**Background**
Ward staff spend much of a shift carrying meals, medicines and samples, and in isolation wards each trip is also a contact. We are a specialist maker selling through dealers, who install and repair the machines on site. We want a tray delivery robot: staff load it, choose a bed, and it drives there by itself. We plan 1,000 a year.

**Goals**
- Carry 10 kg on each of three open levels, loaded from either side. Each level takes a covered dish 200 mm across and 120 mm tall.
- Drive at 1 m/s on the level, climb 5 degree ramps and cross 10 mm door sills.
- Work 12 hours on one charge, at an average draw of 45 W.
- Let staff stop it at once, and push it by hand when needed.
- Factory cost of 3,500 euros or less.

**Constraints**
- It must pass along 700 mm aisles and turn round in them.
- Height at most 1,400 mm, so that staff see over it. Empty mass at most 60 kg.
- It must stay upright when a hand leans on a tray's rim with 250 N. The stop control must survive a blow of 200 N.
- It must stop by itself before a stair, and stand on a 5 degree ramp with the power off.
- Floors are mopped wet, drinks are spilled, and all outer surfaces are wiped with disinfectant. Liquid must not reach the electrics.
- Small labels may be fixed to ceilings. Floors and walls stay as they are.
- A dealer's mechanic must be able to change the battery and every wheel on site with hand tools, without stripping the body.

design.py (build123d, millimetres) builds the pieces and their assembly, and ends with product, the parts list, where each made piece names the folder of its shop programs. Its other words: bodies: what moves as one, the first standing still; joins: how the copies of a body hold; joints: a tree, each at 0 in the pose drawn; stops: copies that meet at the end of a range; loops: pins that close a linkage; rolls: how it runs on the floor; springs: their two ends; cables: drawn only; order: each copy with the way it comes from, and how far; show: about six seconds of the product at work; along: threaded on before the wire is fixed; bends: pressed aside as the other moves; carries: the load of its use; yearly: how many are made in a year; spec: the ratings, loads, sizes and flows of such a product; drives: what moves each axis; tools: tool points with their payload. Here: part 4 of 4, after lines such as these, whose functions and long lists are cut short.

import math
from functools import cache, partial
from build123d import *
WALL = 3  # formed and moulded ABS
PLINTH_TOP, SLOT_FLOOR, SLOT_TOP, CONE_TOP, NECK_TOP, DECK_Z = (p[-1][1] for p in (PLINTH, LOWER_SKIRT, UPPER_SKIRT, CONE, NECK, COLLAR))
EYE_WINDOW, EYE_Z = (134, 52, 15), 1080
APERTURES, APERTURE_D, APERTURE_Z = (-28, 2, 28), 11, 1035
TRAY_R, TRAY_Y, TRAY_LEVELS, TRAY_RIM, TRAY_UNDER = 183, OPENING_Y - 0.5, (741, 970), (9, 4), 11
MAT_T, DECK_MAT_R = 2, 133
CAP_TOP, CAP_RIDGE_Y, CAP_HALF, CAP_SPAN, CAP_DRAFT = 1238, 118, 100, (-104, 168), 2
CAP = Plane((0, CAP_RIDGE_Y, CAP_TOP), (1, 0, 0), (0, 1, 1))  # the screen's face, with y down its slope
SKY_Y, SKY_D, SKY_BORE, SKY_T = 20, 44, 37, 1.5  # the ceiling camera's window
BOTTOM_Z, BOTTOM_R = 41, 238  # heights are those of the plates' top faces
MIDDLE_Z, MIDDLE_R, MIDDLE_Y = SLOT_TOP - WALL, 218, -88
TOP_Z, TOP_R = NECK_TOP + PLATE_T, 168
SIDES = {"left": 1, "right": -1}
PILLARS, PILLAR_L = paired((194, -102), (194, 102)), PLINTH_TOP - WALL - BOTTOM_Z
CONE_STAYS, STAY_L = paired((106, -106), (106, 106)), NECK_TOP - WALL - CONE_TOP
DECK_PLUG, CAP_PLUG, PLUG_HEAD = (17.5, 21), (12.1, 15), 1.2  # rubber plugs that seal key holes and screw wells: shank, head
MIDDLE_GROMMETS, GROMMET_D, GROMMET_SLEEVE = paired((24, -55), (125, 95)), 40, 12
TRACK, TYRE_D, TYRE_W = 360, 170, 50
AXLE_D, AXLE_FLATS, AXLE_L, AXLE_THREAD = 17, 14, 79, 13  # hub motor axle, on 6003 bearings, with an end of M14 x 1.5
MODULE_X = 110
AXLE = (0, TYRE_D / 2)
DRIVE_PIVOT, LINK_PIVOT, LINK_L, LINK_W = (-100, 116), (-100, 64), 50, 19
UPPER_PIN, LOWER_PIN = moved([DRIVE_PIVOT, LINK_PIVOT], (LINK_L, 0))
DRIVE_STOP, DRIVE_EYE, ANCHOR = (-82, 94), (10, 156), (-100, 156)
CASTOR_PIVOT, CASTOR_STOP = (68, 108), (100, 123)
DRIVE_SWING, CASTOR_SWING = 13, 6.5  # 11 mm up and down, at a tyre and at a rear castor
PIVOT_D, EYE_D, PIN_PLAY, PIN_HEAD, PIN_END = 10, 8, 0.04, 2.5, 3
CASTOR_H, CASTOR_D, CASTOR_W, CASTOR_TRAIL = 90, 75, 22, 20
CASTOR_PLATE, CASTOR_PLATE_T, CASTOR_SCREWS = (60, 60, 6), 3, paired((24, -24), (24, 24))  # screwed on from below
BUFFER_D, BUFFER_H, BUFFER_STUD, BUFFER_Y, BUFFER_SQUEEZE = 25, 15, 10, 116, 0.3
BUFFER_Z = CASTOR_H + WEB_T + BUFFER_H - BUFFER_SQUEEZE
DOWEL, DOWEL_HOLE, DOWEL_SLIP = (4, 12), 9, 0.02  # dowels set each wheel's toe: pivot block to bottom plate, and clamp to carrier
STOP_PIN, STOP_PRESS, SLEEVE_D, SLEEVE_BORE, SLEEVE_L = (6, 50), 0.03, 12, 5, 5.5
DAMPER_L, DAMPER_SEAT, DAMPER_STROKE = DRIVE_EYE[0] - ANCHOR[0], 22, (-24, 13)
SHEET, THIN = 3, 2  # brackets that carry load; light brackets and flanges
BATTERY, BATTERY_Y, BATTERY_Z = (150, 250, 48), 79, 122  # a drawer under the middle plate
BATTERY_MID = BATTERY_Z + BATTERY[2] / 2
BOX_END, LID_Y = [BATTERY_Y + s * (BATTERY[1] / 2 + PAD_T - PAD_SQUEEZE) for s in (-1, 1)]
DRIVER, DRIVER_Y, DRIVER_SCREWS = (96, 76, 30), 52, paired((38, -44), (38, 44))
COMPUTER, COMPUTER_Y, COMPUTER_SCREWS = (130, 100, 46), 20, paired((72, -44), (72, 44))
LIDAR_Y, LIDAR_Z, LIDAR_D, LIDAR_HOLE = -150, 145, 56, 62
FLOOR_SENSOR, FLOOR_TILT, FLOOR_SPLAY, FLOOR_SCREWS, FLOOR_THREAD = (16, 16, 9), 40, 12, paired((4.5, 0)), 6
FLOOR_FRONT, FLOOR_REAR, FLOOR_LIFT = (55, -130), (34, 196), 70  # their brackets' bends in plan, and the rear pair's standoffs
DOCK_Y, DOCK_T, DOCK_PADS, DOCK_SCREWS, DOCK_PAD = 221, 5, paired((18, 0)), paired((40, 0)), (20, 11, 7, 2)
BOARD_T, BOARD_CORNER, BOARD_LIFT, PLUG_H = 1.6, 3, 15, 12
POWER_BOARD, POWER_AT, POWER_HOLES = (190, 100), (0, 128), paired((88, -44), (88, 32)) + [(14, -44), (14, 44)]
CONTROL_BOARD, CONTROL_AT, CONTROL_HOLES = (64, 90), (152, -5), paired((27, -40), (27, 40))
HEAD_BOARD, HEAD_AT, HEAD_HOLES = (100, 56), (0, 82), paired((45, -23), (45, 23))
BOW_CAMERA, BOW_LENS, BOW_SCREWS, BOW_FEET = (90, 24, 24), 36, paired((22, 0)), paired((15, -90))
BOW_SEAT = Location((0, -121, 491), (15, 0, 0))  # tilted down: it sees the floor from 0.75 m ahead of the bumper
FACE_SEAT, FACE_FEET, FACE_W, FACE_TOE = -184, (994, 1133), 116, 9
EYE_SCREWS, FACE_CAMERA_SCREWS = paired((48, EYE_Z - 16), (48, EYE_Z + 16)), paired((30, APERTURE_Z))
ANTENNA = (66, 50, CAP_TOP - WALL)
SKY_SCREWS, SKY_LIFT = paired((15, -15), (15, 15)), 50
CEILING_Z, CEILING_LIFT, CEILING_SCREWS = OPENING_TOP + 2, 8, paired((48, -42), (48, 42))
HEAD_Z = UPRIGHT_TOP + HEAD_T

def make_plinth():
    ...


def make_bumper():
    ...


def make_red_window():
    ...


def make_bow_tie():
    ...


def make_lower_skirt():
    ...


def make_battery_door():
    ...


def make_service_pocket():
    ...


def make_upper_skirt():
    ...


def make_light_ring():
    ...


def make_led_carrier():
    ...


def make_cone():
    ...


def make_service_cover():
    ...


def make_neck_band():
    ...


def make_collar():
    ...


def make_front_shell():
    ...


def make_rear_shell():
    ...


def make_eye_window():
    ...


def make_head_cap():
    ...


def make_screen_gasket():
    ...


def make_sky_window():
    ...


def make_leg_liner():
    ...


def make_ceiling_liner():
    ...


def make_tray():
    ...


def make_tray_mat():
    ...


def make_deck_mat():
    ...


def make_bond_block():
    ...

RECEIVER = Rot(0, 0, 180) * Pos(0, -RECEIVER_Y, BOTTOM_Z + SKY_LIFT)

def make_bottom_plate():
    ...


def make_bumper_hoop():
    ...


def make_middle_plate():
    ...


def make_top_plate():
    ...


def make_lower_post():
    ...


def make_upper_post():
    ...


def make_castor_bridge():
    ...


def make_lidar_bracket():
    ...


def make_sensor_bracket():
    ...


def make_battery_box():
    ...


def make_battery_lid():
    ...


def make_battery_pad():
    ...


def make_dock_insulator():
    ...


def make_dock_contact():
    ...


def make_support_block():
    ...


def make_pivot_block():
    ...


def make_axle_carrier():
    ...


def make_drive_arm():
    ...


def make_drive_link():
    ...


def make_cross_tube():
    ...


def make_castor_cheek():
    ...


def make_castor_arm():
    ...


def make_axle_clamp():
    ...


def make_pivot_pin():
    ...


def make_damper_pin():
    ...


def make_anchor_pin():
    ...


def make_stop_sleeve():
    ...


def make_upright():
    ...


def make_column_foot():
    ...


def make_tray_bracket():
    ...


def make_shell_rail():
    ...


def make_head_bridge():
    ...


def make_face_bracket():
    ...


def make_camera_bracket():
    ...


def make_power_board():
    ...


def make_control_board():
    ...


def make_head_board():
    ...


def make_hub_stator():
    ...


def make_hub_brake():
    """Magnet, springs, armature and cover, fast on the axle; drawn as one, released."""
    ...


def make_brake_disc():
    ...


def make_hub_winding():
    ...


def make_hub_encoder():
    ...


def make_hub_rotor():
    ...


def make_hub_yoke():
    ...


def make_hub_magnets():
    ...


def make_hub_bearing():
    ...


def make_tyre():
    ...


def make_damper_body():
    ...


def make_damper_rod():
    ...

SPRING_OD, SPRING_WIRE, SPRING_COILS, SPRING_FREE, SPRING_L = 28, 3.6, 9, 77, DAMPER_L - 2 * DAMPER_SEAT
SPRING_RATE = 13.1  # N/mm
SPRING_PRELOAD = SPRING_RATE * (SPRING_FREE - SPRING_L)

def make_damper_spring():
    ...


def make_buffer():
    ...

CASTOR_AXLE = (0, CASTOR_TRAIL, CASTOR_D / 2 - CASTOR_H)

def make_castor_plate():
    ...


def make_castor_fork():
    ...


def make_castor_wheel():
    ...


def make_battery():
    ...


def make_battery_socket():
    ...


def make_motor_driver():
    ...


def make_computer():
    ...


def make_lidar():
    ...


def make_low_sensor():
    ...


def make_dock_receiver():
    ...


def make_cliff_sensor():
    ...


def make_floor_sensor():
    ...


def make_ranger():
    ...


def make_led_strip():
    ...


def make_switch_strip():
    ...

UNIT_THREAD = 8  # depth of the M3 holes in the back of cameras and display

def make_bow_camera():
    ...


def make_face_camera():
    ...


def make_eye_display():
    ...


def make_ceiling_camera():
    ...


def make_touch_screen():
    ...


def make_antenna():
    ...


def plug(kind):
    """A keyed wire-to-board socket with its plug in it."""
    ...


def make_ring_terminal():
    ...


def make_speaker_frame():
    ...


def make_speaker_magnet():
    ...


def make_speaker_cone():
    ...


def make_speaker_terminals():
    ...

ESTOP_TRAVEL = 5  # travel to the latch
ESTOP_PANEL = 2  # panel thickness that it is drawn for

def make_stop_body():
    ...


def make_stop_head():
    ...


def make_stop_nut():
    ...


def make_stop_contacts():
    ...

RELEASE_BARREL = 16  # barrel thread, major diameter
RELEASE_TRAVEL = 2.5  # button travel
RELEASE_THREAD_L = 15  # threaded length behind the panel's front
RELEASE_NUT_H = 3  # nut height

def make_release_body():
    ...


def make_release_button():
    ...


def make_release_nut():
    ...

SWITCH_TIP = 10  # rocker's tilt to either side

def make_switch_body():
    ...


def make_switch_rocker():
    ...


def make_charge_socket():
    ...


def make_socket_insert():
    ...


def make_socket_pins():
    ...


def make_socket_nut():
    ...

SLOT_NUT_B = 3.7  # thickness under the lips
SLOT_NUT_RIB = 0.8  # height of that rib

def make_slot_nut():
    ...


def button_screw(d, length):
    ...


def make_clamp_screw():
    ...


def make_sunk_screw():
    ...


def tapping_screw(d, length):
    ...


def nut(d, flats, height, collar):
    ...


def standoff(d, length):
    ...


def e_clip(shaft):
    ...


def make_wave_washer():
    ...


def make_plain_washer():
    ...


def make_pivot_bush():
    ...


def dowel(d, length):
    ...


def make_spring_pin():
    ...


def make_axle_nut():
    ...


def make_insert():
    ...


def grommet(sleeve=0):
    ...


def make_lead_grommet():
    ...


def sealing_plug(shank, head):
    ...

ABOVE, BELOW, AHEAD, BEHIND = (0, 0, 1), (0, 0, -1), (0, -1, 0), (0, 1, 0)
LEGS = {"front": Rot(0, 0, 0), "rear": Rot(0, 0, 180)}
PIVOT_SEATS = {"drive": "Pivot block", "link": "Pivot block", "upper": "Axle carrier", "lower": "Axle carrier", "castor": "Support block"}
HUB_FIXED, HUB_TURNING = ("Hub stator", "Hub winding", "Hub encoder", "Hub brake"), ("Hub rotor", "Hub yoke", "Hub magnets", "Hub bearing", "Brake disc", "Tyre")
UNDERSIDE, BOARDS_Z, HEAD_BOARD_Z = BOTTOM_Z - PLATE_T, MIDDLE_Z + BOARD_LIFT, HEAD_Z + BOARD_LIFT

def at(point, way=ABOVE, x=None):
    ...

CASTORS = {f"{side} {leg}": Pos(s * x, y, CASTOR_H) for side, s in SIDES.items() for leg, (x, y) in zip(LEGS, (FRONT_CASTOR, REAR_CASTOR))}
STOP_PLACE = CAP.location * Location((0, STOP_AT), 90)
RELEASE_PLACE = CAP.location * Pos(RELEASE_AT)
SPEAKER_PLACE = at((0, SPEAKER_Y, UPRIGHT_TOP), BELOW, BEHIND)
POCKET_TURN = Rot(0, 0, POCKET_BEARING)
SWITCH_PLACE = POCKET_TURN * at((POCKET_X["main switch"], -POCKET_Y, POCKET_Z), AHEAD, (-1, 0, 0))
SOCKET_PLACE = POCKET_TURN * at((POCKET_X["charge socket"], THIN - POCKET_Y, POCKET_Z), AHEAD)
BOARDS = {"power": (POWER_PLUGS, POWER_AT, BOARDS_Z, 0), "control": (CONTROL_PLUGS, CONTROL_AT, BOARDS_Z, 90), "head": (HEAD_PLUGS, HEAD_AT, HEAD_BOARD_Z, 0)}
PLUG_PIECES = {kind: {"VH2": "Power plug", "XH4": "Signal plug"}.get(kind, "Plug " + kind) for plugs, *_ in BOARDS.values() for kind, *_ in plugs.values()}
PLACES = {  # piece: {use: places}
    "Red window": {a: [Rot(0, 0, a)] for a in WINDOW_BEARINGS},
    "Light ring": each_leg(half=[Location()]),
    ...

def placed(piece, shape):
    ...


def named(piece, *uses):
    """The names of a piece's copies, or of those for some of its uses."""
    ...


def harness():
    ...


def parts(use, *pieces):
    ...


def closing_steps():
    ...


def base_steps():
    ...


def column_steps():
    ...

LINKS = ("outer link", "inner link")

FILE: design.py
def pinned(side, *pivots):
    return [copy for name in pivots for copy in parts(f"{side} {name}", "Pivot pin", "Pivot clip")]


def side_bodies(side):
    return {
        f"{side} drive frame": parts(side, "Cross tube", "Drive arm", "Damper pin") + pinned(side, "drive", "upper") + named("Damper clip", f"{side} drive"),
        f"{side} carrier": parts(side, "Axle carrier", "Axle clamp", "Clamp screw", "Axle nut", *HUB_FIXED)
        + parts(f"{side} upper", "Pivot bush", "Dowel") + named("Pivot bush", f"{side} lower") + pinned(side, "lower"),
        **{f"{side} {link}": [copy] for link, copy in zip(LINKS, named("Drive link", side))},
        f"{side} wheel": parts(side, *HUB_TURNING),  # each bearing's two rings are drawn as one
        f"{side} castor arm": parts(side, "Castor arm", "Castor cheek") + pinned(side, "castor") + parts(f"{side} rear", "Castor plate", "Screw M6x8"),
        f"{side} damper": parts(side, "Damper body", "Damper spring"),
        f"{side} damper rod": named("Damper rod", side),
        **{f"{side} {leg} fork": named("Castor fork", f"{side} {leg}") for leg in LEGS},
        **{f"{side} {leg} castor": named("Castor wheel", f"{side} {leg}") for leg in LEGS},
    }


def hinge(body, parent, point, axis=(1, 0, 0), **more):
    return {"name": body, "type": "hinge", "on": parent, "moves": body, "at": list(point), "axis": list(axis), **more}


def side_joints(side):
    x = SIDES[side] * MODULE_X
    return [
        hinge(f"{side} drive frame", "chassis", (x, *DRIVE_PIVOT), range=[-DRIVE_SWING, DRIVE_SWING], holds_by="load"),
        hinge(f"{side} carrier", f"{side} drive frame", (x, *UPPER_PIN)),
        *[hinge(f"{side} {link}", "chassis", (x, *LINK_PIVOT)) for link in LINKS],
        hinge(f"{side} wheel", f"{side} carrier", (SIDES[side] * TRACK / 2, *AXLE)),
        hinge(f"{side} castor arm", "chassis", (x, *CASTOR_PIVOT), range=[-CASTOR_SWING, CASTOR_SWING], holds_by="load"),
        hinge(f"{side} damper", f"{side} drive frame", (x, *DRIVE_EYE)),
        {"name": f"{side} damper rod", "type": "slide", "on": f"{side} damper", "moves": f"{side} damper rod", "at": [x, *ANCHOR], "axis": AHEAD, "range": DAMPER_STROKE},
        *[hinge(f"{side} {leg} fork", parent, CASTORS[f"{side} {leg}"].position, ABOVE) for leg, parent in zip(LEGS, ("chassis", f"{side} castor arm"))],
        *[hinge(f"{side} {leg} castor", f"{side} {leg} fork", CASTORS[f"{side} {leg}"].position + CASTOR_AXLE) for leg in LEGS],
    ]


def over_sill(lifted=None, drive=0, castor=0):
    return {f"{side} {joint}": angle if side == lifted else 0 for side in SIDES for joint, angle in (("drive frame", drive), ("castor arm", castor))}


def swivelled(angle):
    return {f"{which} fork": angle for which in CASTORS}


# ================================================================ list of pieces
def made(material, finish, *names):
    return {name: {"folder": name.lower().replace(" ", "_"), "material": material, "finish": finish} for name in names}


def bought(name, material, finish, grams, **more):
    return {"bought": name, "material": material, "finish": finish, "grams": grams, **more}


def thread(d, start, end, male=False, pitch=None):
    return {"male": male, "d": d, "pitch": pitch or {3: 0.5, 4: 0.7, 5: 0.8, 6: 1, 10: 1.5}[d], "from": start, "to": end}


def unit_threads(points, z):
    return [thread(3, (x, 0, h - z), (x, -UNIT_THREAD, h - z)) for x, h in points]


def bought_standoff(d, length, grams):
    return bought(f"male-female hexagon standoff M{d} x {length} + {2 * d}, brass", "brass", "brass", grams,
                  threads=[thread(d, (0, 0, -0.5), (0, 0, -2 * d), True), thread(d, (0, 0, length), (0, 0, max(length - 2 * d, 1)))])


WHITE, BLUE = "#f4f2f0 plastic", "#1288c4 plastic"
HUB = "brushless hub servo motor 6.5 inch, 48 V 150 W, 6 N m, with tyre, Hall sensors, 4096-count encoder and spring-applied brake of 5 N m"
DAMPER = (f"coil-over spring damper, {DAMPER_L} between eyes of 8, spring {SPRING_WIRE} x {SPRING_OD} x {SPRING_FREE}, {SPRING_COILS} coils, "
          f"{SPRING_RATE} N/mm, {SPRING_FREE} mm free, preload {SPRING_PRELOAD:.0f} N")
CASTOR = f"swivel castor, top plate {CASTOR_PLATE[0]} x {CASTOR_PLATE[1]}, {CASTOR_D} x {CASTOR_W} polyurethane, {CASTOR_H} high, 60 kg"
SPEAKER = "full-range loudspeaker 52 x 52 x 32, 4 ohm, 5 W"
STOP = "emergency stop button 22 mm, 30 mm head, twist release, 2 NC, IP65 with its panel seal"
RELEASE = "panel push button 16 mm, momentary, flush, 3 A, IP65 with its panel seal"
SWITCH = "round rocker switch, hole 23, on-off, 16 A 250 V"
SOCKET = "GX aviation connector, 16 mm panel socket, 3 pins, 125 V, 7 A"
PLUG_AMPS = {"VH": 10, "XH": 3, "PH": 2}

if __name__ == "__main__":
    assembly = Compound(children=[
        Location() * make_plinth(),  # Plinth-1
        Location() * make_bumper(),  # Bumper-1
        Location() * make_lower_skirt(),  # Lower skirt-1
        Location() * make_upper_skirt(),  # Upper skirt-1
        Location() * make_cone(),  # Cone-1
        Location() * make_neck_band(),  # Neck band-1
        Location() * make_bow_tie(),  # Bow tie-1
        Location() * make_collar(),  # Collar-1
        Location() * make_front_shell(),  # Front shell-1
        Location() * make_rear_shell(),  # Rear shell-1
        Location() * make_eye_window(),  # Eye window-1
        Location() * make_ceiling_liner(),  # Ceiling liner-1
        POCKET_TURN * make_service_pocket(),  # Service pocket-1
        LEGS["rear"] * make_battery_door(),  # Battery door-1
        Location() * make_service_cover(),  # Service cover-1
        Location() * make_led_carrier(),  # LED carrier-1
        CAP.location * make_head_cap(),  # Head cap-1
        CAP.offset(-WALL).location * make_screen_gasket(),  # Screen gasket-1
        Location((0, SKY_Y, CAP_TOP - SKY_T)) * make_sky_window(),  # Sky window-1
        Location((0, 0, DECK_Z)) * make_deck_mat(),  # Deck mat-1
        *placed("Red window", make_red_window()),  # Red window
        *placed("Light ring", make_light_ring()),  # Light ring
        *placed("Leg liner", make_leg_liner()),  # Leg liner
        *placed("Tray", make_tray()),  # Tray
        *placed("Tray mat", make_tray_mat()),  # Tray mat
        *placed("Bond block", make_bond_block()),  # Bond block
        Location((0, 0, BOTTOM_Z)) * make_bottom_plate(),  # Bottom plate-1
        Location() * make_bumper_hoop(),  # Bumper hoop-1
        Location((0, 0, MIDDLE_Z)) * make_middle_plate(),  # Middle plate-1
        Location((0, 0, TOP_Z)) * make_top_plate(),  # Top plate-1
        Location() * make_castor_bridge(),  # Castor bridge-1
        Location((0, LIDAR_Y, 0)) * make_lidar_bracket(),  # Lidar bracket-1
        Location() * make_battery_box(),  # Battery box-1
        Plane.XZ.offset(-LID_Y - SHEET).location * make_battery_lid(),  # Battery lid-1
        Location((0, DOCK_Y, UNDERSIDE)) * make_dock_insulator(),  # Dock insulator-1
        Location() * make_head_bridge(),  # Head bridge-1
        Location() * make_face_bracket(),  # Face bracket-1
        Location() * make_camera_bracket(),  # Camera bracket-1
        *placed("Cross tube", make_cross_tube()),  # Cross tube
        *placed("Sensor bracket", make_sensor_bracket()),  # Sensor bracket
        *placed("Lower post", make_lower_post()),  # Lower post
        *placed("Upper post", make_upper_post()),  # Upper post
        *placed("Battery pad", make_battery_pad()),  # Battery pad
        *placed("Dock contact", make_dock_contact()),  # Dock contact
        *placed("Support block", make_support_block()),  # Support block
        *placed("Pivot block", make_pivot_block()),  # Pivot block
        *placed("Drive arm", make_drive_arm()),  # Drive arm
        *placed("Castor arm", make_castor_arm()),  # Castor arm
        *placed("Drive link", make_drive_link()),  # Drive link
        *placed("Axle carrier", make_axle_carrier()),  # Axle carrier
        *placed("Castor cheek", make_castor_cheek()),  # Castor cheek
        *placed("Axle clamp", make_axle_clamp()),  # Axle clamp
        *placed("Pivot pin", make_pivot_pin()),  # Pivot pin
        *placed("Damper pin", make_damper_pin()),  # Damper pin
        *placed("Anchor pin", make_anchor_pin()),  # Anchor pin
        *placed("Stop sleeve", make_stop_sleeve()),  # Stop sleeve
        *placed("Upright", make_upright()),  # Upright
        *placed("Column foot", make_column_foot()),  # Column foot
        *placed("Tray bracket", make_tray_bracket()),  # Tray bracket
        *placed("Shell rail", make_shell_rail()),  # Shell rail
        Location((*POWER_AT, BOARDS_Z)) * make_power_board(),  # Power board-1
        Location((*CONTROL_AT, BOARDS_Z)) * make_control_board(),  # Control board-1
        Location((*HEAD_AT, HEAD_BOARD_Z)) * make_head_board(),  # Head board-1
        *placed("Hub stator", make_hub_stator()),  # Hub stator
        *placed("Hub winding", make_hub_winding()),  # Hub winding
        *placed("Hub encoder", make_hub_encoder()),  # Hub encoder
        *placed("Hub brake", make_hub_brake()),  # Hub brake
        *placed("Brake disc", make_brake_disc()),  # Brake disc
        *placed("Hub rotor", make_hub_rotor()),  # Hub rotor
        *placed("Hub yoke", make_hub_yoke()),  # Hub yoke
        *placed("Hub magnets", make_hub_magnets()),  # Hub magnets
        *placed("Hub bearing", make_hub_bearing()),  # Hub bearing
        *placed("Tyre", make_tyre()),  # Tyre
        *placed("Damper body", make_damper_body()),  # Damper body
        *placed("Damper rod", make_damper_rod()),  # Damper rod
        *placed("Damper spring", make_damper_spring()),  # Damper spring
        *placed("Buffer", make_buffer()),  # Buffer
        *placed("Castor plate", make_castor_plate()),  # Castor plate
        *placed("Castor fork", make_castor_fork()),  # Castor fork
        *placed("Castor wheel", make_castor_wheel()),  # Castor wheel
        *placed("Ranger", make_ranger()),  # Ranger
        *placed("Low sensor", make_low_sensor()),  # Low sensor
        *placed("Cliff sensor", make_cliff_sensor()),  # Cliff sensor
        *placed("Floor sensor", make_floor_sensor()),  # Floor sensor
        RECEIVER * make_dock_receiver(),  # Dock receiver-1
        at((0, BOX_END - THIN, BATTERY_MID), AHEAD, (1, 0, 0)) * make_battery_socket(),  # Battery socket-1
        Location((0, BATTERY_Y, BATTERY_Z)) * make_battery(),  # Battery-1
        Location((0, DRIVER_Y, BOTTOM_Z)) * make_motor_driver(),  # Motor driver-1
        Location((0, COMPUTER_Y, MIDDLE_Z)) * make_computer(),  # Computer-1
        Location((0, LIDAR_Y, LIDAR_Z)) * make_lidar(),  # Lidar-1
        BOW_SEAT * make_bow_camera(),  # Bow camera-1
        Location((0, FACE_SEAT, APERTURE_Z)) * make_face_camera(),  # Face camera-1
        Location((0, FACE_SEAT, EYE_Z)) * make_eye_display(),  # Eye display-1
        Location((0, SKY_Y, HEAD_Z + SKY_LIFT)) * make_ceiling_camera(),  # Ceiling camera-1
        CAP.location * make_touch_screen(),  # Touch screen-1
        Location(ANTENNA) * make_antenna(),  # Antenna-1
        SPEAKER_PLACE * make_speaker_frame(),  # Speaker frame-1
        SPEAKER_PLACE * make_speaker_magnet(),  # Speaker magnet-1
        SPEAKER_PLACE * make_speaker_cone(),  # Speaker cone-1
        SPEAKER_PLACE * make_speaker_terminals(),  # Speaker terminals-1
        Location() * make_led_strip(),  # LED strip-1
        Location() * make_switch_strip(),  # Switch strip-1
        STOP_PLACE * make_stop_body(),  # Stop body-1
        STOP_PLACE * make_stop_head(),  # Stop head-1
        STOP_PLACE * Location((0, 0, ESTOP_PANEL - WALL)) * make_stop_nut(),  # Stop nut-1
        STOP_PLACE * make_stop_contacts(),  # Stop contacts-1
        RELEASE_PLACE * make_release_body(),  # Release body-1
        RELEASE_PLACE * make_release_button(),  # Release button-1
        RELEASE_PLACE * make_release_nut(),  # Release nut-1
        SWITCH_PLACE * make_switch_body(),  # Switch body-1
        SWITCH_PLACE * make_switch_rocker(),  # Switch rocker-1
        SOCKET_PLACE * make_charge_socket(),  # Charge socket-1
        SOCKET_PLACE * make_socket_insert(),  # Socket insert-1
        SOCKET_PLACE * make_socket_pins(),  # Socket pins-1
        SOCKET_PLACE * make_socket_nut(),  # Socket nut-1
        *placed("Power plug", plug("VH2")),  # Power plug
        *placed("Signal plug", plug("XH4")),  # Signal plug
        *placed("Plug VH3", plug("VH3")),  # Plug VH3
        *placed("Plug VH4", plug("VH4")),  # Plug VH4
        *placed("Plug XH2", plug("XH2")),  # Plug XH2
        *placed("Plug XH3", plug("XH3")),  # Plug XH3
        *placed("Plug XH5", plug("XH5")),  # Plug XH5
        *placed("Plug XH7", plug("XH7")),  # Plug XH7
        *placed("Plug XH14", plug("XH14")),  # Plug XH14
        *placed("Plug PH2", plug("PH2")),  # Plug PH2
        *placed("Plug PH3", plug("PH3")),  # Plug PH3
        *placed("Plug PH4", plug("PH4")),  # Plug PH4
        *placed("Plug PH5", plug("PH5")),  # Plug PH5
        *placed("Plug PH6", plug("PH6")),  # Plug PH6
        *placed("Plug PH10", plug("PH10")),  # Plug PH10
        *placed("Ring terminal", make_ring_terminal()),  # Ring terminal
        *placed("Pivot bush", make_pivot_bush()),  # Pivot bush

        *placed("Stop pin", dowel(*STOP_PIN)),  # Stop pin
        *placed("Dowel", dowel(*DOWEL)),  # Dowel
        *placed("Spring pin", make_spring_pin()),  # Spring pin
        *placed("Axle nut", make_axle_nut()),  # Axle nut
        *placed("Insert", make_insert()),  # Insert
        *placed("Slot nut", make_slot_nut()),  # Slot nut
        *placed("Clamp screw", make_clamp_screw()),  # Clamp screw
        *placed("Grommet", grommet()),  # Grommet
        *placed("Sleeve grommet", grommet(GROMMET_SLEEVE)),  # Sleeve grommet
        Location() * make_lead_grommet(),  # Lead grommet-1
        *placed("Deck plug", sealing_plug(*DECK_PLUG)),  # Deck plug
        *placed("Cap plug", sealing_plug(*CAP_PLUG)),  # Cap plug
        *placed("Plinth standoff", standoff(4, PILLAR_L)),  # Plinth standoff
        *placed("Cone standoff", standoff(4, STAY_L)),  # Cone standoff
        *placed("Ceiling standoff", standoff(4, CEILING_LIFT)),  # Ceiling standoff
        *placed("Camera standoff", standoff(3, SKY_LIFT)),  # Camera standoff
        *placed("Sensor standoff", standoff(3, FLOOR_LIFT)),  # Sensor standoff
        *placed("Board standoff", standoff(3, BOARD_LIFT)),  # Board standoff
        *placed("Pivot clip", e_clip(PIVOT_D)),  # Pivot clip
        *placed("Damper clip", e_clip(EYE_D)),  # Damper clip
        *placed("Wave washer", make_wave_washer()),  # Wave washer
        *placed("Plain washer", make_plain_washer()),  # Plain washer
        *placed("Cone nut", nut(4, 7, 3.2, 1.8)),  # Cone nut
        *placed("Sunk screw M5x16", make_sunk_screw()),  # Sunk screw M5x16
        *placed("Shell screw", tapping_screw(4.2, 13)),  # Shell screw
        *placed("Screen screw", tapping_screw(2.9, 9.5)),  # Screen screw
        *placed("Screw M8x20", button_screw(8, 20)),  # Screw M8x20
        *placed("Screw M6x16", button_screw(6, 16)),  # Screw M6x16
        *placed("Screw M6x8", button_screw(6, 8)),  # Screw M6x8
        *placed("Screw M5x10", button_screw(5, 10)),  # Screw M5x10
        *placed("Screw M5x16", button_screw(5, 16)),  # Screw M5x16
        *placed("Screw M5x8", button_screw(5, 8)),  # Screw M5x8
        *placed("Screw M4x12", button_screw(4, 12)),  # Screw M4x12
        *placed("Screw M4x10", button_screw(4, 10)),  # Screw M4x10
        *placed("Screw M4x8", button_screw(4, 8)),  # Screw M4x8
        *placed("Screw M3x10", button_screw(3, 10)),  # Screw M3x10
        *placed("Screw M3x6", button_screw(3, 6)),  # Screw M3x6
    ])

product = {
    "name": "Hospital tray delivery robot",
    "yearly": 1000,
    "pieces": {
        **made("ABS", WHITE, "Plinth", "Lower skirt", "Upper skirt", "Collar", "Front shell", "Rear shell", "Head cap", "Leg liner", "Ceiling liner", "Tray", "Bond block", "Battery door"),
        **made("ABS", BLUE, "Cone", "Neck band", "Service cover"),
        **made("ABS", "dark grey plastic", "Service pocket"),
        **made("rubber EPDM", "black rubber", "Bumper"),
        **made("PC", "#6e1c28 plastic", "Red window"),
        **made("PC", "#7f8cff plastic", "Light ring"),
        **made("PC", "#0a0a1c plastic", "Bow tie", "Eye window"),
        **made("acrylic", "#0a0a1c plastic", "Sky window"),
        **made("silicone", "#56657a plastic", "Tray mat", "Deck mat"),
        **made("mild steel S235", "dark grey paint", "Bottom plate", "Bumper hoop", "Middle plate"),
        **made("mild steel S235", "zinc steel", "Castor bridge", "Drive arm", "Drive link", "Castor arm", "Castor cheek"),
        **made("mild steel S235", "zinc steel", "Column foot", "Tray bracket", "Shell rail", "Head bridge", "Face bracket"),
        **made("steel DC01", "zinc steel", "Lidar bracket", "Battery box", "Battery lid", "Camera bracket"),
        **made("aluminium 5052-H32", "aluminium", "Top plate", "LED carrier"),
        **made("aluminium 6061-T6", "aluminium", "Lower post", "Upper post", "Support block", "Pivot block", "Axle clamp"),
        **made("aluminium 6063-T6", "aluminium", "Upright"),
        **made("alloy steel 42CrMo4", "blackened steel", "Pivot pin", "Damper pin", "Anchor pin"),
        **made("rubber NR", "black rubber", "Stop sleeve"),
        **made("foam", "black rubber", "Battery pad"),
        **made("acetal (POM)", "black plastic", "Dock insulator"),
        **made("brass C360", "nickel", "Dock contact"),
        **made("FR4", "green plastic", "Power board", "Control board", "Head board"),
        **made("mild steel S235", "zinc steel", "Cross tube"),
        **made("aluminium 6061-T6", "aluminium", "Axle carrier"),
        **made("steel DC01", "zinc steel", "Sensor bracket"),
        **made("foam", "black rubber", "Screen gasket"),
        "Hub stator": bought(HUB, "steel", "steel", 920, threads=[thread(AXLE_FLATS, (0, 0, AXLE_THREAD - AXLE_L - TYRE_W / 2), (0, 0, -AXLE_L - TYRE_W / 2), True, 1.5)]),
        "Hub brake": bought(HUB, "steel", "black paint", 600),
        "Brake disc": bought(HUB, "steel", "steel", 70),
        "Hub winding": bought(HUB, "copper", "copper", 450),
        "Hub encoder": bought(HUB, "FR4", "green plastic", 20),
        "Hub rotor": bought(HUB, "aluminium", "aluminium", 570),
        "Hub yoke": bought(HUB, "steel", "steel", 280),
        "Hub magnets": bought(HUB, "neodymium", "nickel", 200),
        "Hub bearing": bought(HUB, "steel", "steel", 39),
        "Tyre": bought(HUB, "rubber", "black rubber", 480),
        "Damper body": bought(DAMPER, "aluminium", "black paint", 70),
        "Damper rod": bought(DAMPER, "steel", "chrome", 80),
        "Damper spring": bought(DAMPER, "spring steel", "red paint", 60),
        "Buffer": bought(f"rubber stop buffer {BUFFER_D} x {BUFFER_H}, 70 Shore A, 300 N/mm, one stud M6 x {BUFFER_STUD}", "rubber", "black rubber", 11,
                         threads=[thread(6, (0, 0, 0), (0, 0, BUFFER_STUD), True)]),
        "Castor plate": bought(CASTOR, "zinc steel", "zinc steel", 115),
        "Castor fork": bought(CASTOR, "zinc steel", "zinc steel", 112),
        "Castor wheel": bought(CASTOR, "rubber", "#a0242c plastic", 100),
        "Battery": bought("lithium-ion battery pack 48 V 12 Ah, with protection board, thermistor and drawer contacts", "lithium cells", "#2456a8 plastic", 4000),
        "Battery socket": bought("floating blind-mate drawer connector, 2 power contacts of 30 A and 2 signal contacts", "pa6", "black plastic", 18),
        "Motor driver": bought("two-channel brushless servo driver 48 V, 2 x 15 A peak, soft start, CAN", "aluminium", "black paint", 420),
        "Computer": bought("fanless navigation computer 12 V 12 W", "aluminium", "dark grey paint", 900),
        "Lidar": bought("2D scanning lidar sensor, 20 m, 5 V 2 W", "PC", "black plastic", 190),
        "Low sensor": bought("infrared distance sensor 5 V 0.15 W", "ABS", "black plastic", 5),
        "Cliff sensor": bought("infrared cliff sensor, open-collector switching output, 5 V 0.05 W", "ABS", "black plastic", 4),
        "Floor sensor": bought("infrared time-of-flight distance sensor, narrow beam, 2 m, 100 Hz, open-collector switching output, 5 V 0.1 W", "ABS", "black plastic", 3,
                               threads=[thread(3, (x, y, 0), (x, y, FLOOR_THREAD)) for x, y in FLOOR_SCREWS]),
        "Dock receiver": bought("infrared docking beacon sensor, two eyes, open-collector serial output, 5 V 0.05 W", "ABS", "black plastic", 5),
        "Ranger": bought("ultrasonic range sensor module, RS-485, 5 V 0.1 W", "ABS", "black plastic", 10),
        "Bow camera": bought("stereo depth camera, USB, 5 V 2 W", "aluminium", "black paint", 86, threads=unit_threads(BOW_SCREWS, 0)),
        "Face camera": bought("structured-light depth camera, USB, 5 V 2 W", "aluminium", "black paint", 45, threads=unit_threads(FACE_CAMERA_SCREWS, APERTURE_Z)),
        "Eye display": bought("LED matrix display module, serial, 5 V 1 W", "ABS", "black plastic", 80, threads=unit_threads(EYE_SCREWS, EYE_Z)),
        "Ceiling camera": bought("infrared camera module, 120 degrees, USB, 5 V 1.5 W", "ABS", "black plastic", 30),
        "Touch screen": bought("7 inch touch screen computer, 1024 x 600, Wi-Fi, 12 V 5 W", "glass", "black plastic", 380),
        "Antenna": bought("adhesive 2.4 GHz antenna", "FR4", "black plastic", 3),
        "Speaker frame": bought(SPEAKER, "zinc steel", "zinc steel", 67),
        "Speaker magnet": bought(SPEAKER, "hard ferrite", "black ferrite", 37),
        "Speaker cone": bought(SPEAKER, "paper", "black paper", 1.4, flexible=True),
        "Speaker terminals": bought(SPEAKER, "tinned brass on fibre board", "tin", 0.4),
        "LED strip": bought("flexible blue LED strip 10 x 1500, adhesive back, 5 V 3 W", "polyimide", "#4050ff plastic", 40),
        "Switch strip": bought("safety edge ribbon switch 20 x 4, made up as a ring", "TPE", "yellow plastic", 150),
        "Stop body": bought(STOP, "pa6", "yellow plastic", 14, threads=[thread(22, (0, 0, -13), (0, 0, -0.5), True, 1.5)]),
        "Stop head": bought(STOP, "pa6", "red plastic", 9),
        "Stop nut": bought(STOP, "pa6", "grey plastic", 4, threads=[thread(22, (0, 0, -8), (0, 0, -2), pitch=1.5)]),
        "Stop contacts": bought(STOP, "pa6", "grey plastic", 28),
        "Release body": bought(RELEASE, "stainless steel 304", "stainless steel", 13.7, threads=[thread(RELEASE_BARREL, (0, 0, 0), (0, 0, -RELEASE_THREAD_L), True, 1)]),
        "Release button": bought(RELEASE, "stainless steel 304", "stainless steel", 2.3),
        "Release nut": bought(RELEASE, "nickel brass", "nickel", 2.4, threads=[thread(RELEASE_BARREL, (0, 0, -WALL), (0, 0, -WALL - RELEASE_NUT_H), pitch=1)]),
        "Switch body": bought(SWITCH, "pa6", "black plastic", 6),
        "Switch rocker": bought(SWITCH, "pc", "black plastic", 2.5),
        "Charge socket": bought(SOCKET, "zinc alloy, nickel plated", "nickel", 9.6, threads=[thread(16, (0, 0, 0), (0, 0, 11.5), True, 1)]),
        "Socket insert": bought(SOCKET, "phenolic", "black plastic", 1.2),
        "Socket pins": bought(SOCKET, "brass, silver plated", "brass", 1.36),
        "Socket nut": bought(SOCKET, "brass, nickel plated", "nickel", 1.4, threads=[thread(16, (0, 0, 2), (0, 0, 4), pitch=1)]),
        **{piece: bought(f"JST {kind[:2]} connector, {kind[2:]} pins, {PLUG_AMPS[kind[:2]]} A, header with plug", "pa6", "white plastic", int(kind[2:]) * (0.75 if "VH" in kind else 0.25))
           for kind, piece in PLUG_PIECES.items()},
        "Ring terminal": bought("crimp ring terminal M4, right-angled, 1.5 mm2", "copper", "tin", 1),
        "Pivot bush": bought("flanged plain bush 10 x 12 x 10, flange 18, plastic", "filled pa6 with solid lubricant", "dark grey plastic", 0.71),
        "Grommet": bought("rubber grommet for a 40 mm hole, 40 x 32, 5 mm panel", "rubber", "black rubber", 7, flexible=True),
        "Sleeve grommet": bought(f"rubber sleeve grommet for a 40 mm hole, 40 x 32, 5 mm panel, sleeve {GROMMET_SLEEVE} high", "rubber", "black rubber", 10, flexible=True),
        "Lead grommet": bought("self-adhesive rubber grommet edging for a 3 mm panel, 40 long", "rubber", "black rubber", 0.3, flexible=True),
        "Deck plug": bought("blanking plug for a 17 mm hole, EPDM rubber", "rubber EPDM", "grey rubber", 1.4),
        "Cap plug": bought("blanking plug for an 11.5 mm hole, EPDM rubber", "rubber EPDM", "white rubber", 0.8),
        "Plinth standoff": bought_standoff(4, PILLAR_L, 13),
        "Cone standoff": bought_standoff(4, STAY_L, 18),
        "Ceiling standoff": bought_standoff(4, CEILING_LIFT, 3),
        "Camera standoff": bought_standoff(3, SKY_LIFT, 11),
        "Sensor standoff": bought_standoff(3, FLOOR_LIFT, 15),
        "Board standoff": bought_standoff(3, BOARD_LIFT, 3.3),
        "Slot nut": bought("drop-in slot nut with sprung ball for profile 20, slot 6, M5, steel", "mild steel", "zinc steel", 2,
                           threads=[thread(5, (0, 0, SLOT_NUT_RIB), (0, 0, -SLOT_NUT_B))]),
        "Spring pin": bought("slotted spring pin ISO 8752 4 x 24, heavy duty", "spring steel", "blackened steel", 1.4),
        "Dowel": {"bought": "ISO2338 4x12"},
        "Axle nut": {"bought": "ISO4035 M14x1.5"},  # only snug, 5 N m: it seats the axle's shoulder, and the clamp holds the wheel
        "Insert": {"bought": "INSERT M3x3"},
        "Stop pin": {"bought": "ISO2338 6x50"},
        "Pivot clip": {"bought": "DIN6799 8"},
        "Damper clip": {"bought": "DIN6799 6"},
        "Wave washer": {"bought": "DIN137 M4"},
        "Plain washer": bought("plain washer ISO 7089 M5, steel", "mild steel", "zinc steel", 0.4),
        "Cone nut": {"bought": "ISO10511 M4"},
        "Clamp screw": {"bought": "ISO4762 M6x40"},  # tightened crosswise to 9 N m
        "Sunk screw M5x16": {"bought": "ISO10642 M5x16"},
        "Shell screw": {"bought": "TAPPING 4.2x13"},
        "Screen screw": {"bought": "TAPPING 2.9x9.5"},
        **{piece: {"bought": piece.replace("Screw", "ISO7380")} for piece in PLACES if piece.startswith("Screw")},
    },
    "bodies": {"chassis": ["Bottom plate-1"], **side_bodies("left"), **side_bodies("right"),
               "stop button": ["Stop head-1"], "brake release": ["Release button-1"], "main switch": ["Switch rocker-1"]},
    "joins": [
        *[[a, b, "glue"] for a, b in (("Bumper-1", "Plinth-1"), ("Switch strip-1", "Bumper-1"), ("Service pocket-1", "Lower skirt-1"), ("Bow tie-1", "Neck band-1"),
                                      ("Eye window-1", "Front shell-1"), ("Sky window-1", "Head cap-1"), ("Antenna-1", "Head cap-1"), ("Screen gasket-1", "Head cap-1"),
                                      ("Lead grommet-1", "Bumper hoop-1"))],
        ["Socket insert-1", "Charge socket-1", "glue"],  # its maker locks it in the shell
        *[[copy, "Plinth-1", "glue"] for copy in named("Red window")],
        *[[copy, "Upper skirt-1", "glue"] for copy in named("Ranger") + named("Light ring")],
        *[[copy, "LED carrier-1", "glue"] for copy in ["LED strip-1", *named("Light ring")]],
        *[[copy, f"{leg.title()} shell-1", "glue"] for leg in LEGS for copy in named("Bond block", f"{leg} leg")],
        ["Battery pad-1", "Battery box-1", "glue"], ["Battery pad-2", "Battery lid-1", "glue"],
        ["Switch body-1", "Service pocket-1", "snap"],
        *[[copy, seat, "snap"] for piece, seat in (("Grommet", "Middle plate-1"), ("Sleeve grommet", "Top plate-1")) for copy in named(piece)],
        *[[copy, seat, "press"] for piece, seat in (("Deck plug", "Collar-1"), ("Cap plug", "Head cap-1"), ("Insert", "Cone-1")) for copy in named(piece)],
        ["Bumper hoop-1", "Bottom plate-1", "weld"], *[[copy, *named("Cross tube", side), "weld"] for side in SIDES for copy in named("Drive arm", side)],  # MIG; each pair of arms or cheeks on its outer faces
        *[[copy, *named("Castor arm", side), "weld"] for side in SIDES for copy in named("Castor cheek", side)],
        ["Deck mat-1", "Collar-1", "rests"], *[[mat, tray, "rests"] for mat, tray in zip(named("Tray mat"), named("Tray"))],
        *[[copy, *named(block, side), "press"] for side in SIDES for name, block in PIVOT_SEATS.items() for copy in parts(f"{side} {name}", "Pivot bush", "Stop pin", "Dowel")],
        *[[*pair, "press"] for use in PLACES["Spring pin"] for pair in zip(named("Spring pin", use), named("Upright", f"{use.split()[0]} leg"))],
        *[[copy, *named("Stop pin", use), "press"] for use in PLACES["Stop pin"] for copy in named("Stop sleeve", use)],
        # Only the headers are soldered; each is drawn in one with the plug that it holds
        *[[copy, f"{use.title()} board-1", "solder"] for use in BOARDS for copy in parts(use, *PLUG_PIECES.values())],
    ],
    "joints": [
        *side_joints("left"), *side_joints("right"),
        {"name": "stop button", "type": "slide", "on": "chassis", "moves": "stop button", "at": STOP_PLACE.position, "axis": -CAP.z_dir, "range": [0, ESTOP_TRAVEL]},  # without its twist to release
        {"name": "brake release", "type": "slide", "on": "chassis", "moves": "brake release", "at": RELEASE_PLACE.position, "axis": -CAP.z_dir, "range": [0, RELEASE_TRAVEL]},
        hinge("main switch", "chassis", SWITCH_PLACE.position, -Plane(SWITCH_PLACE).x_dir, range=[0, 2 * SWITCH_TIP]),
    ],
    "stops": [{"joint": joint, "at": end * swing, "between": [named(piece, side)[0], named("Stop sleeve", f"{side} {name}")[0]]} for side in SIDES for end in (-1, 1)
              for name, joint, piece, swing in (("drive", f"{side} drive frame", "Drive arm", DRIVE_SWING), ("castor", f"{side} castor arm", "Castor cheek", CASTOR_SWING))],
    "bends": [parts(side, "Buffer", "Castor arm") for side in SIDES],
    "loops": [{"between": bodies, "at": [s * MODULE_X, *pin], "axis": [1, 0, 0]} for side, s in SIDES.items()
              for bodies, pin in (([f"{side} damper rod", "chassis"], ANCHOR), *[([f"{side} {link}", f"{side} carrier"], LOWER_PIN) for link in LINKS])],
    "springs": [{"copy": named("Damper spring", side)[0], "from": [f"{side} damper", [s * MODULE_X, DRIVE_EYE[0] - DAMPER_SEAT, DRIVE_EYE[1]]],
                 "to": [f"{side} damper rod", [s * MODULE_X, ANCHOR[0] + DAMPER_SEAT, ANCHOR[1]]]} for side, s in SIDES.items()]
    + [{"copy": named("Buffer", side)[0], "from": ["chassis", [s * MODULE_X, BUFFER_Y, BUFFER_Z]],
        "to": [f"{side} castor arm", [s * MODULE_X, BUFFER_Y, BUFFER_Z - BUFFER_H]]} for side, s in SIDES.items()],
    # It is rated for 30 kg, 1 m/s, slopes of 5 degrees and sills of 10 mm; it slows to 0.6 m/s on slopes and reverses at 0.25.
    # Each tyre stands on 160 N, pulling or braking: its spring presses it down, and so does the weight of its hub motor, carrier and arms.
    # Loaded, up the slope and gaining 0.5 m/s2, a wheel needs 5.1 N m and friction of 0.36. It rolls over the sill either way at 0.2 m/s with 0.5; from rest it needs 9.6 N m, or 11.9 in reverse.
    "drives": [{"joint": f"{side} wheel", "by": parts(side, "Hub stator", "Hub rotor"), "rated": 6, "peak": 12, "speed": 675, "brake": True} for side in SIDES],
    "rolls": {"along": AHEAD, "wheels": [[f"{side} wheel", *named("Tyre", side)] for side in SIDES] + [[f"{which} castor", *named("Castor wheel", which)] for which in CASTORS]},
    "tools": [{"on": copy, "at": [0, 0, z + MAT_T], "payload_kg": 10} for copy, z in zip(("Collar-1", *named("Tray")), (DECK_Z, *TRAY_LEVELS))],
    "carries": [{"on": [copy], "newtons": 100} for copy in ("Collar-1", *named("Tray"))],
    # 48 V, 10 A: battery, drawer socket, fuse, and a soft-start transistor whose gate the main switch works. Charge socket and dock contacts feed the battery through diodes.
    # 48 V, 8 A peak: two safety relays in series, motor driver, and one lead (phases, Halls, encoder) through each hollow axle.
    # 48 V, 0.5 A: both brakes, fed only from a tap between the relays' poles. A transistor of their own lifts them once the driver holds the wheels, then pulses each down to 1.8 W.
    # 12 V, 3 A: converter on the power board, for the computer, the relays' coils, and the trunk in the rear leg to the head board and touch screen.
    # 5 V, 3 A: converter on the power board, for the control board, rangers (RS-485), low, floor and cliff sensors, dock receiver and light ring. Lidar and cameras hang on the computer's USB.
    # 5 V, 1 A: converter on the head board, for the eye display and the loudspeaker's amplifier.
    # Each closed contact of the stop button lies in one relay's coil, through the trunk. When either opens, the drives are cut at once and the springs apply the brakes.
    # The brake release, to push the robot by hand, is a signal that lasts while it is held. It is fed through the stop button, and can't lift the brakes with a relay open.
    # The control board commands the driver over CAN, stops it on a floor sensor, drops both relays on the bumper strip or a cliff sensor, and tries each for welded contacts before every run.
    # It also reads the battery's voltage and thermistor, the dock contacts and the charge socket.
    # Cables are tied to posts and uprights beside each plug; the ties and the plugs on bought units aren't drawn
    "cables": harness(),
    # Screws and studs in metal go in with threadlocker; those that touch ABS have a dry nylon patch in its place, and those of door, lid, cover and cap have neither.
    # For service, the battery slides out behind its door and lid;
    # fuse and plugs lie behind the cone's cover; two screws free the head cap. Once it is unplugged, four screws under the deck mat free the upper body.
    # Each castor and each hub motor comes out from below on four screws, with the shells on; the motors' plugs are reached through the rear castors' openings.
    "order": base_steps() + column_steps() + closing_steps(),
    "show": [
        {"light": True, "seconds": 0.3},
        {"move": {"roll": 700}, "seconds": 2},
        {"move": over_sill("left", drive=11.5), "seconds": 0.3},
        {"move": over_sill("right", drive=11.5), "seconds": 0.2},
        {"move": over_sill("left", castor=4), "seconds": 0.3},
        {"move": over_sill("right", castor=4), "seconds": 0.2},
        {"move": over_sill(), "seconds": 0.3},
        {"move": {"roll": 600, **swivelled(180)}, "seconds": 0.8},
        {"move": {"roll": 400}, "seconds": 1.2},
        {"move": {"roll": 500, **swivelled(0)}, "seconds": 0.6},
        {"move": {"roll": 800}, "seconds": 1},
    ],
    "spec": {"size": [513, 513, CAP_TOP], "grams": 51000, "volts": 48, "watts": 45, "run_hours": 12,
             "loads": [{"on": "Tray-2", "newtons": 250, "way": BELOW, "at": [TRAY_R - TRAY_RIM[0] / 2, 0, TRAY_LEVELS[1] + TRAY_RIM[1]]},  # a hand that leans on a tray
                       {"on": "Stop body-1", "newtons": 200, "way": -CAP.z_dir, "at": STOP_PLACE.position}]},
}
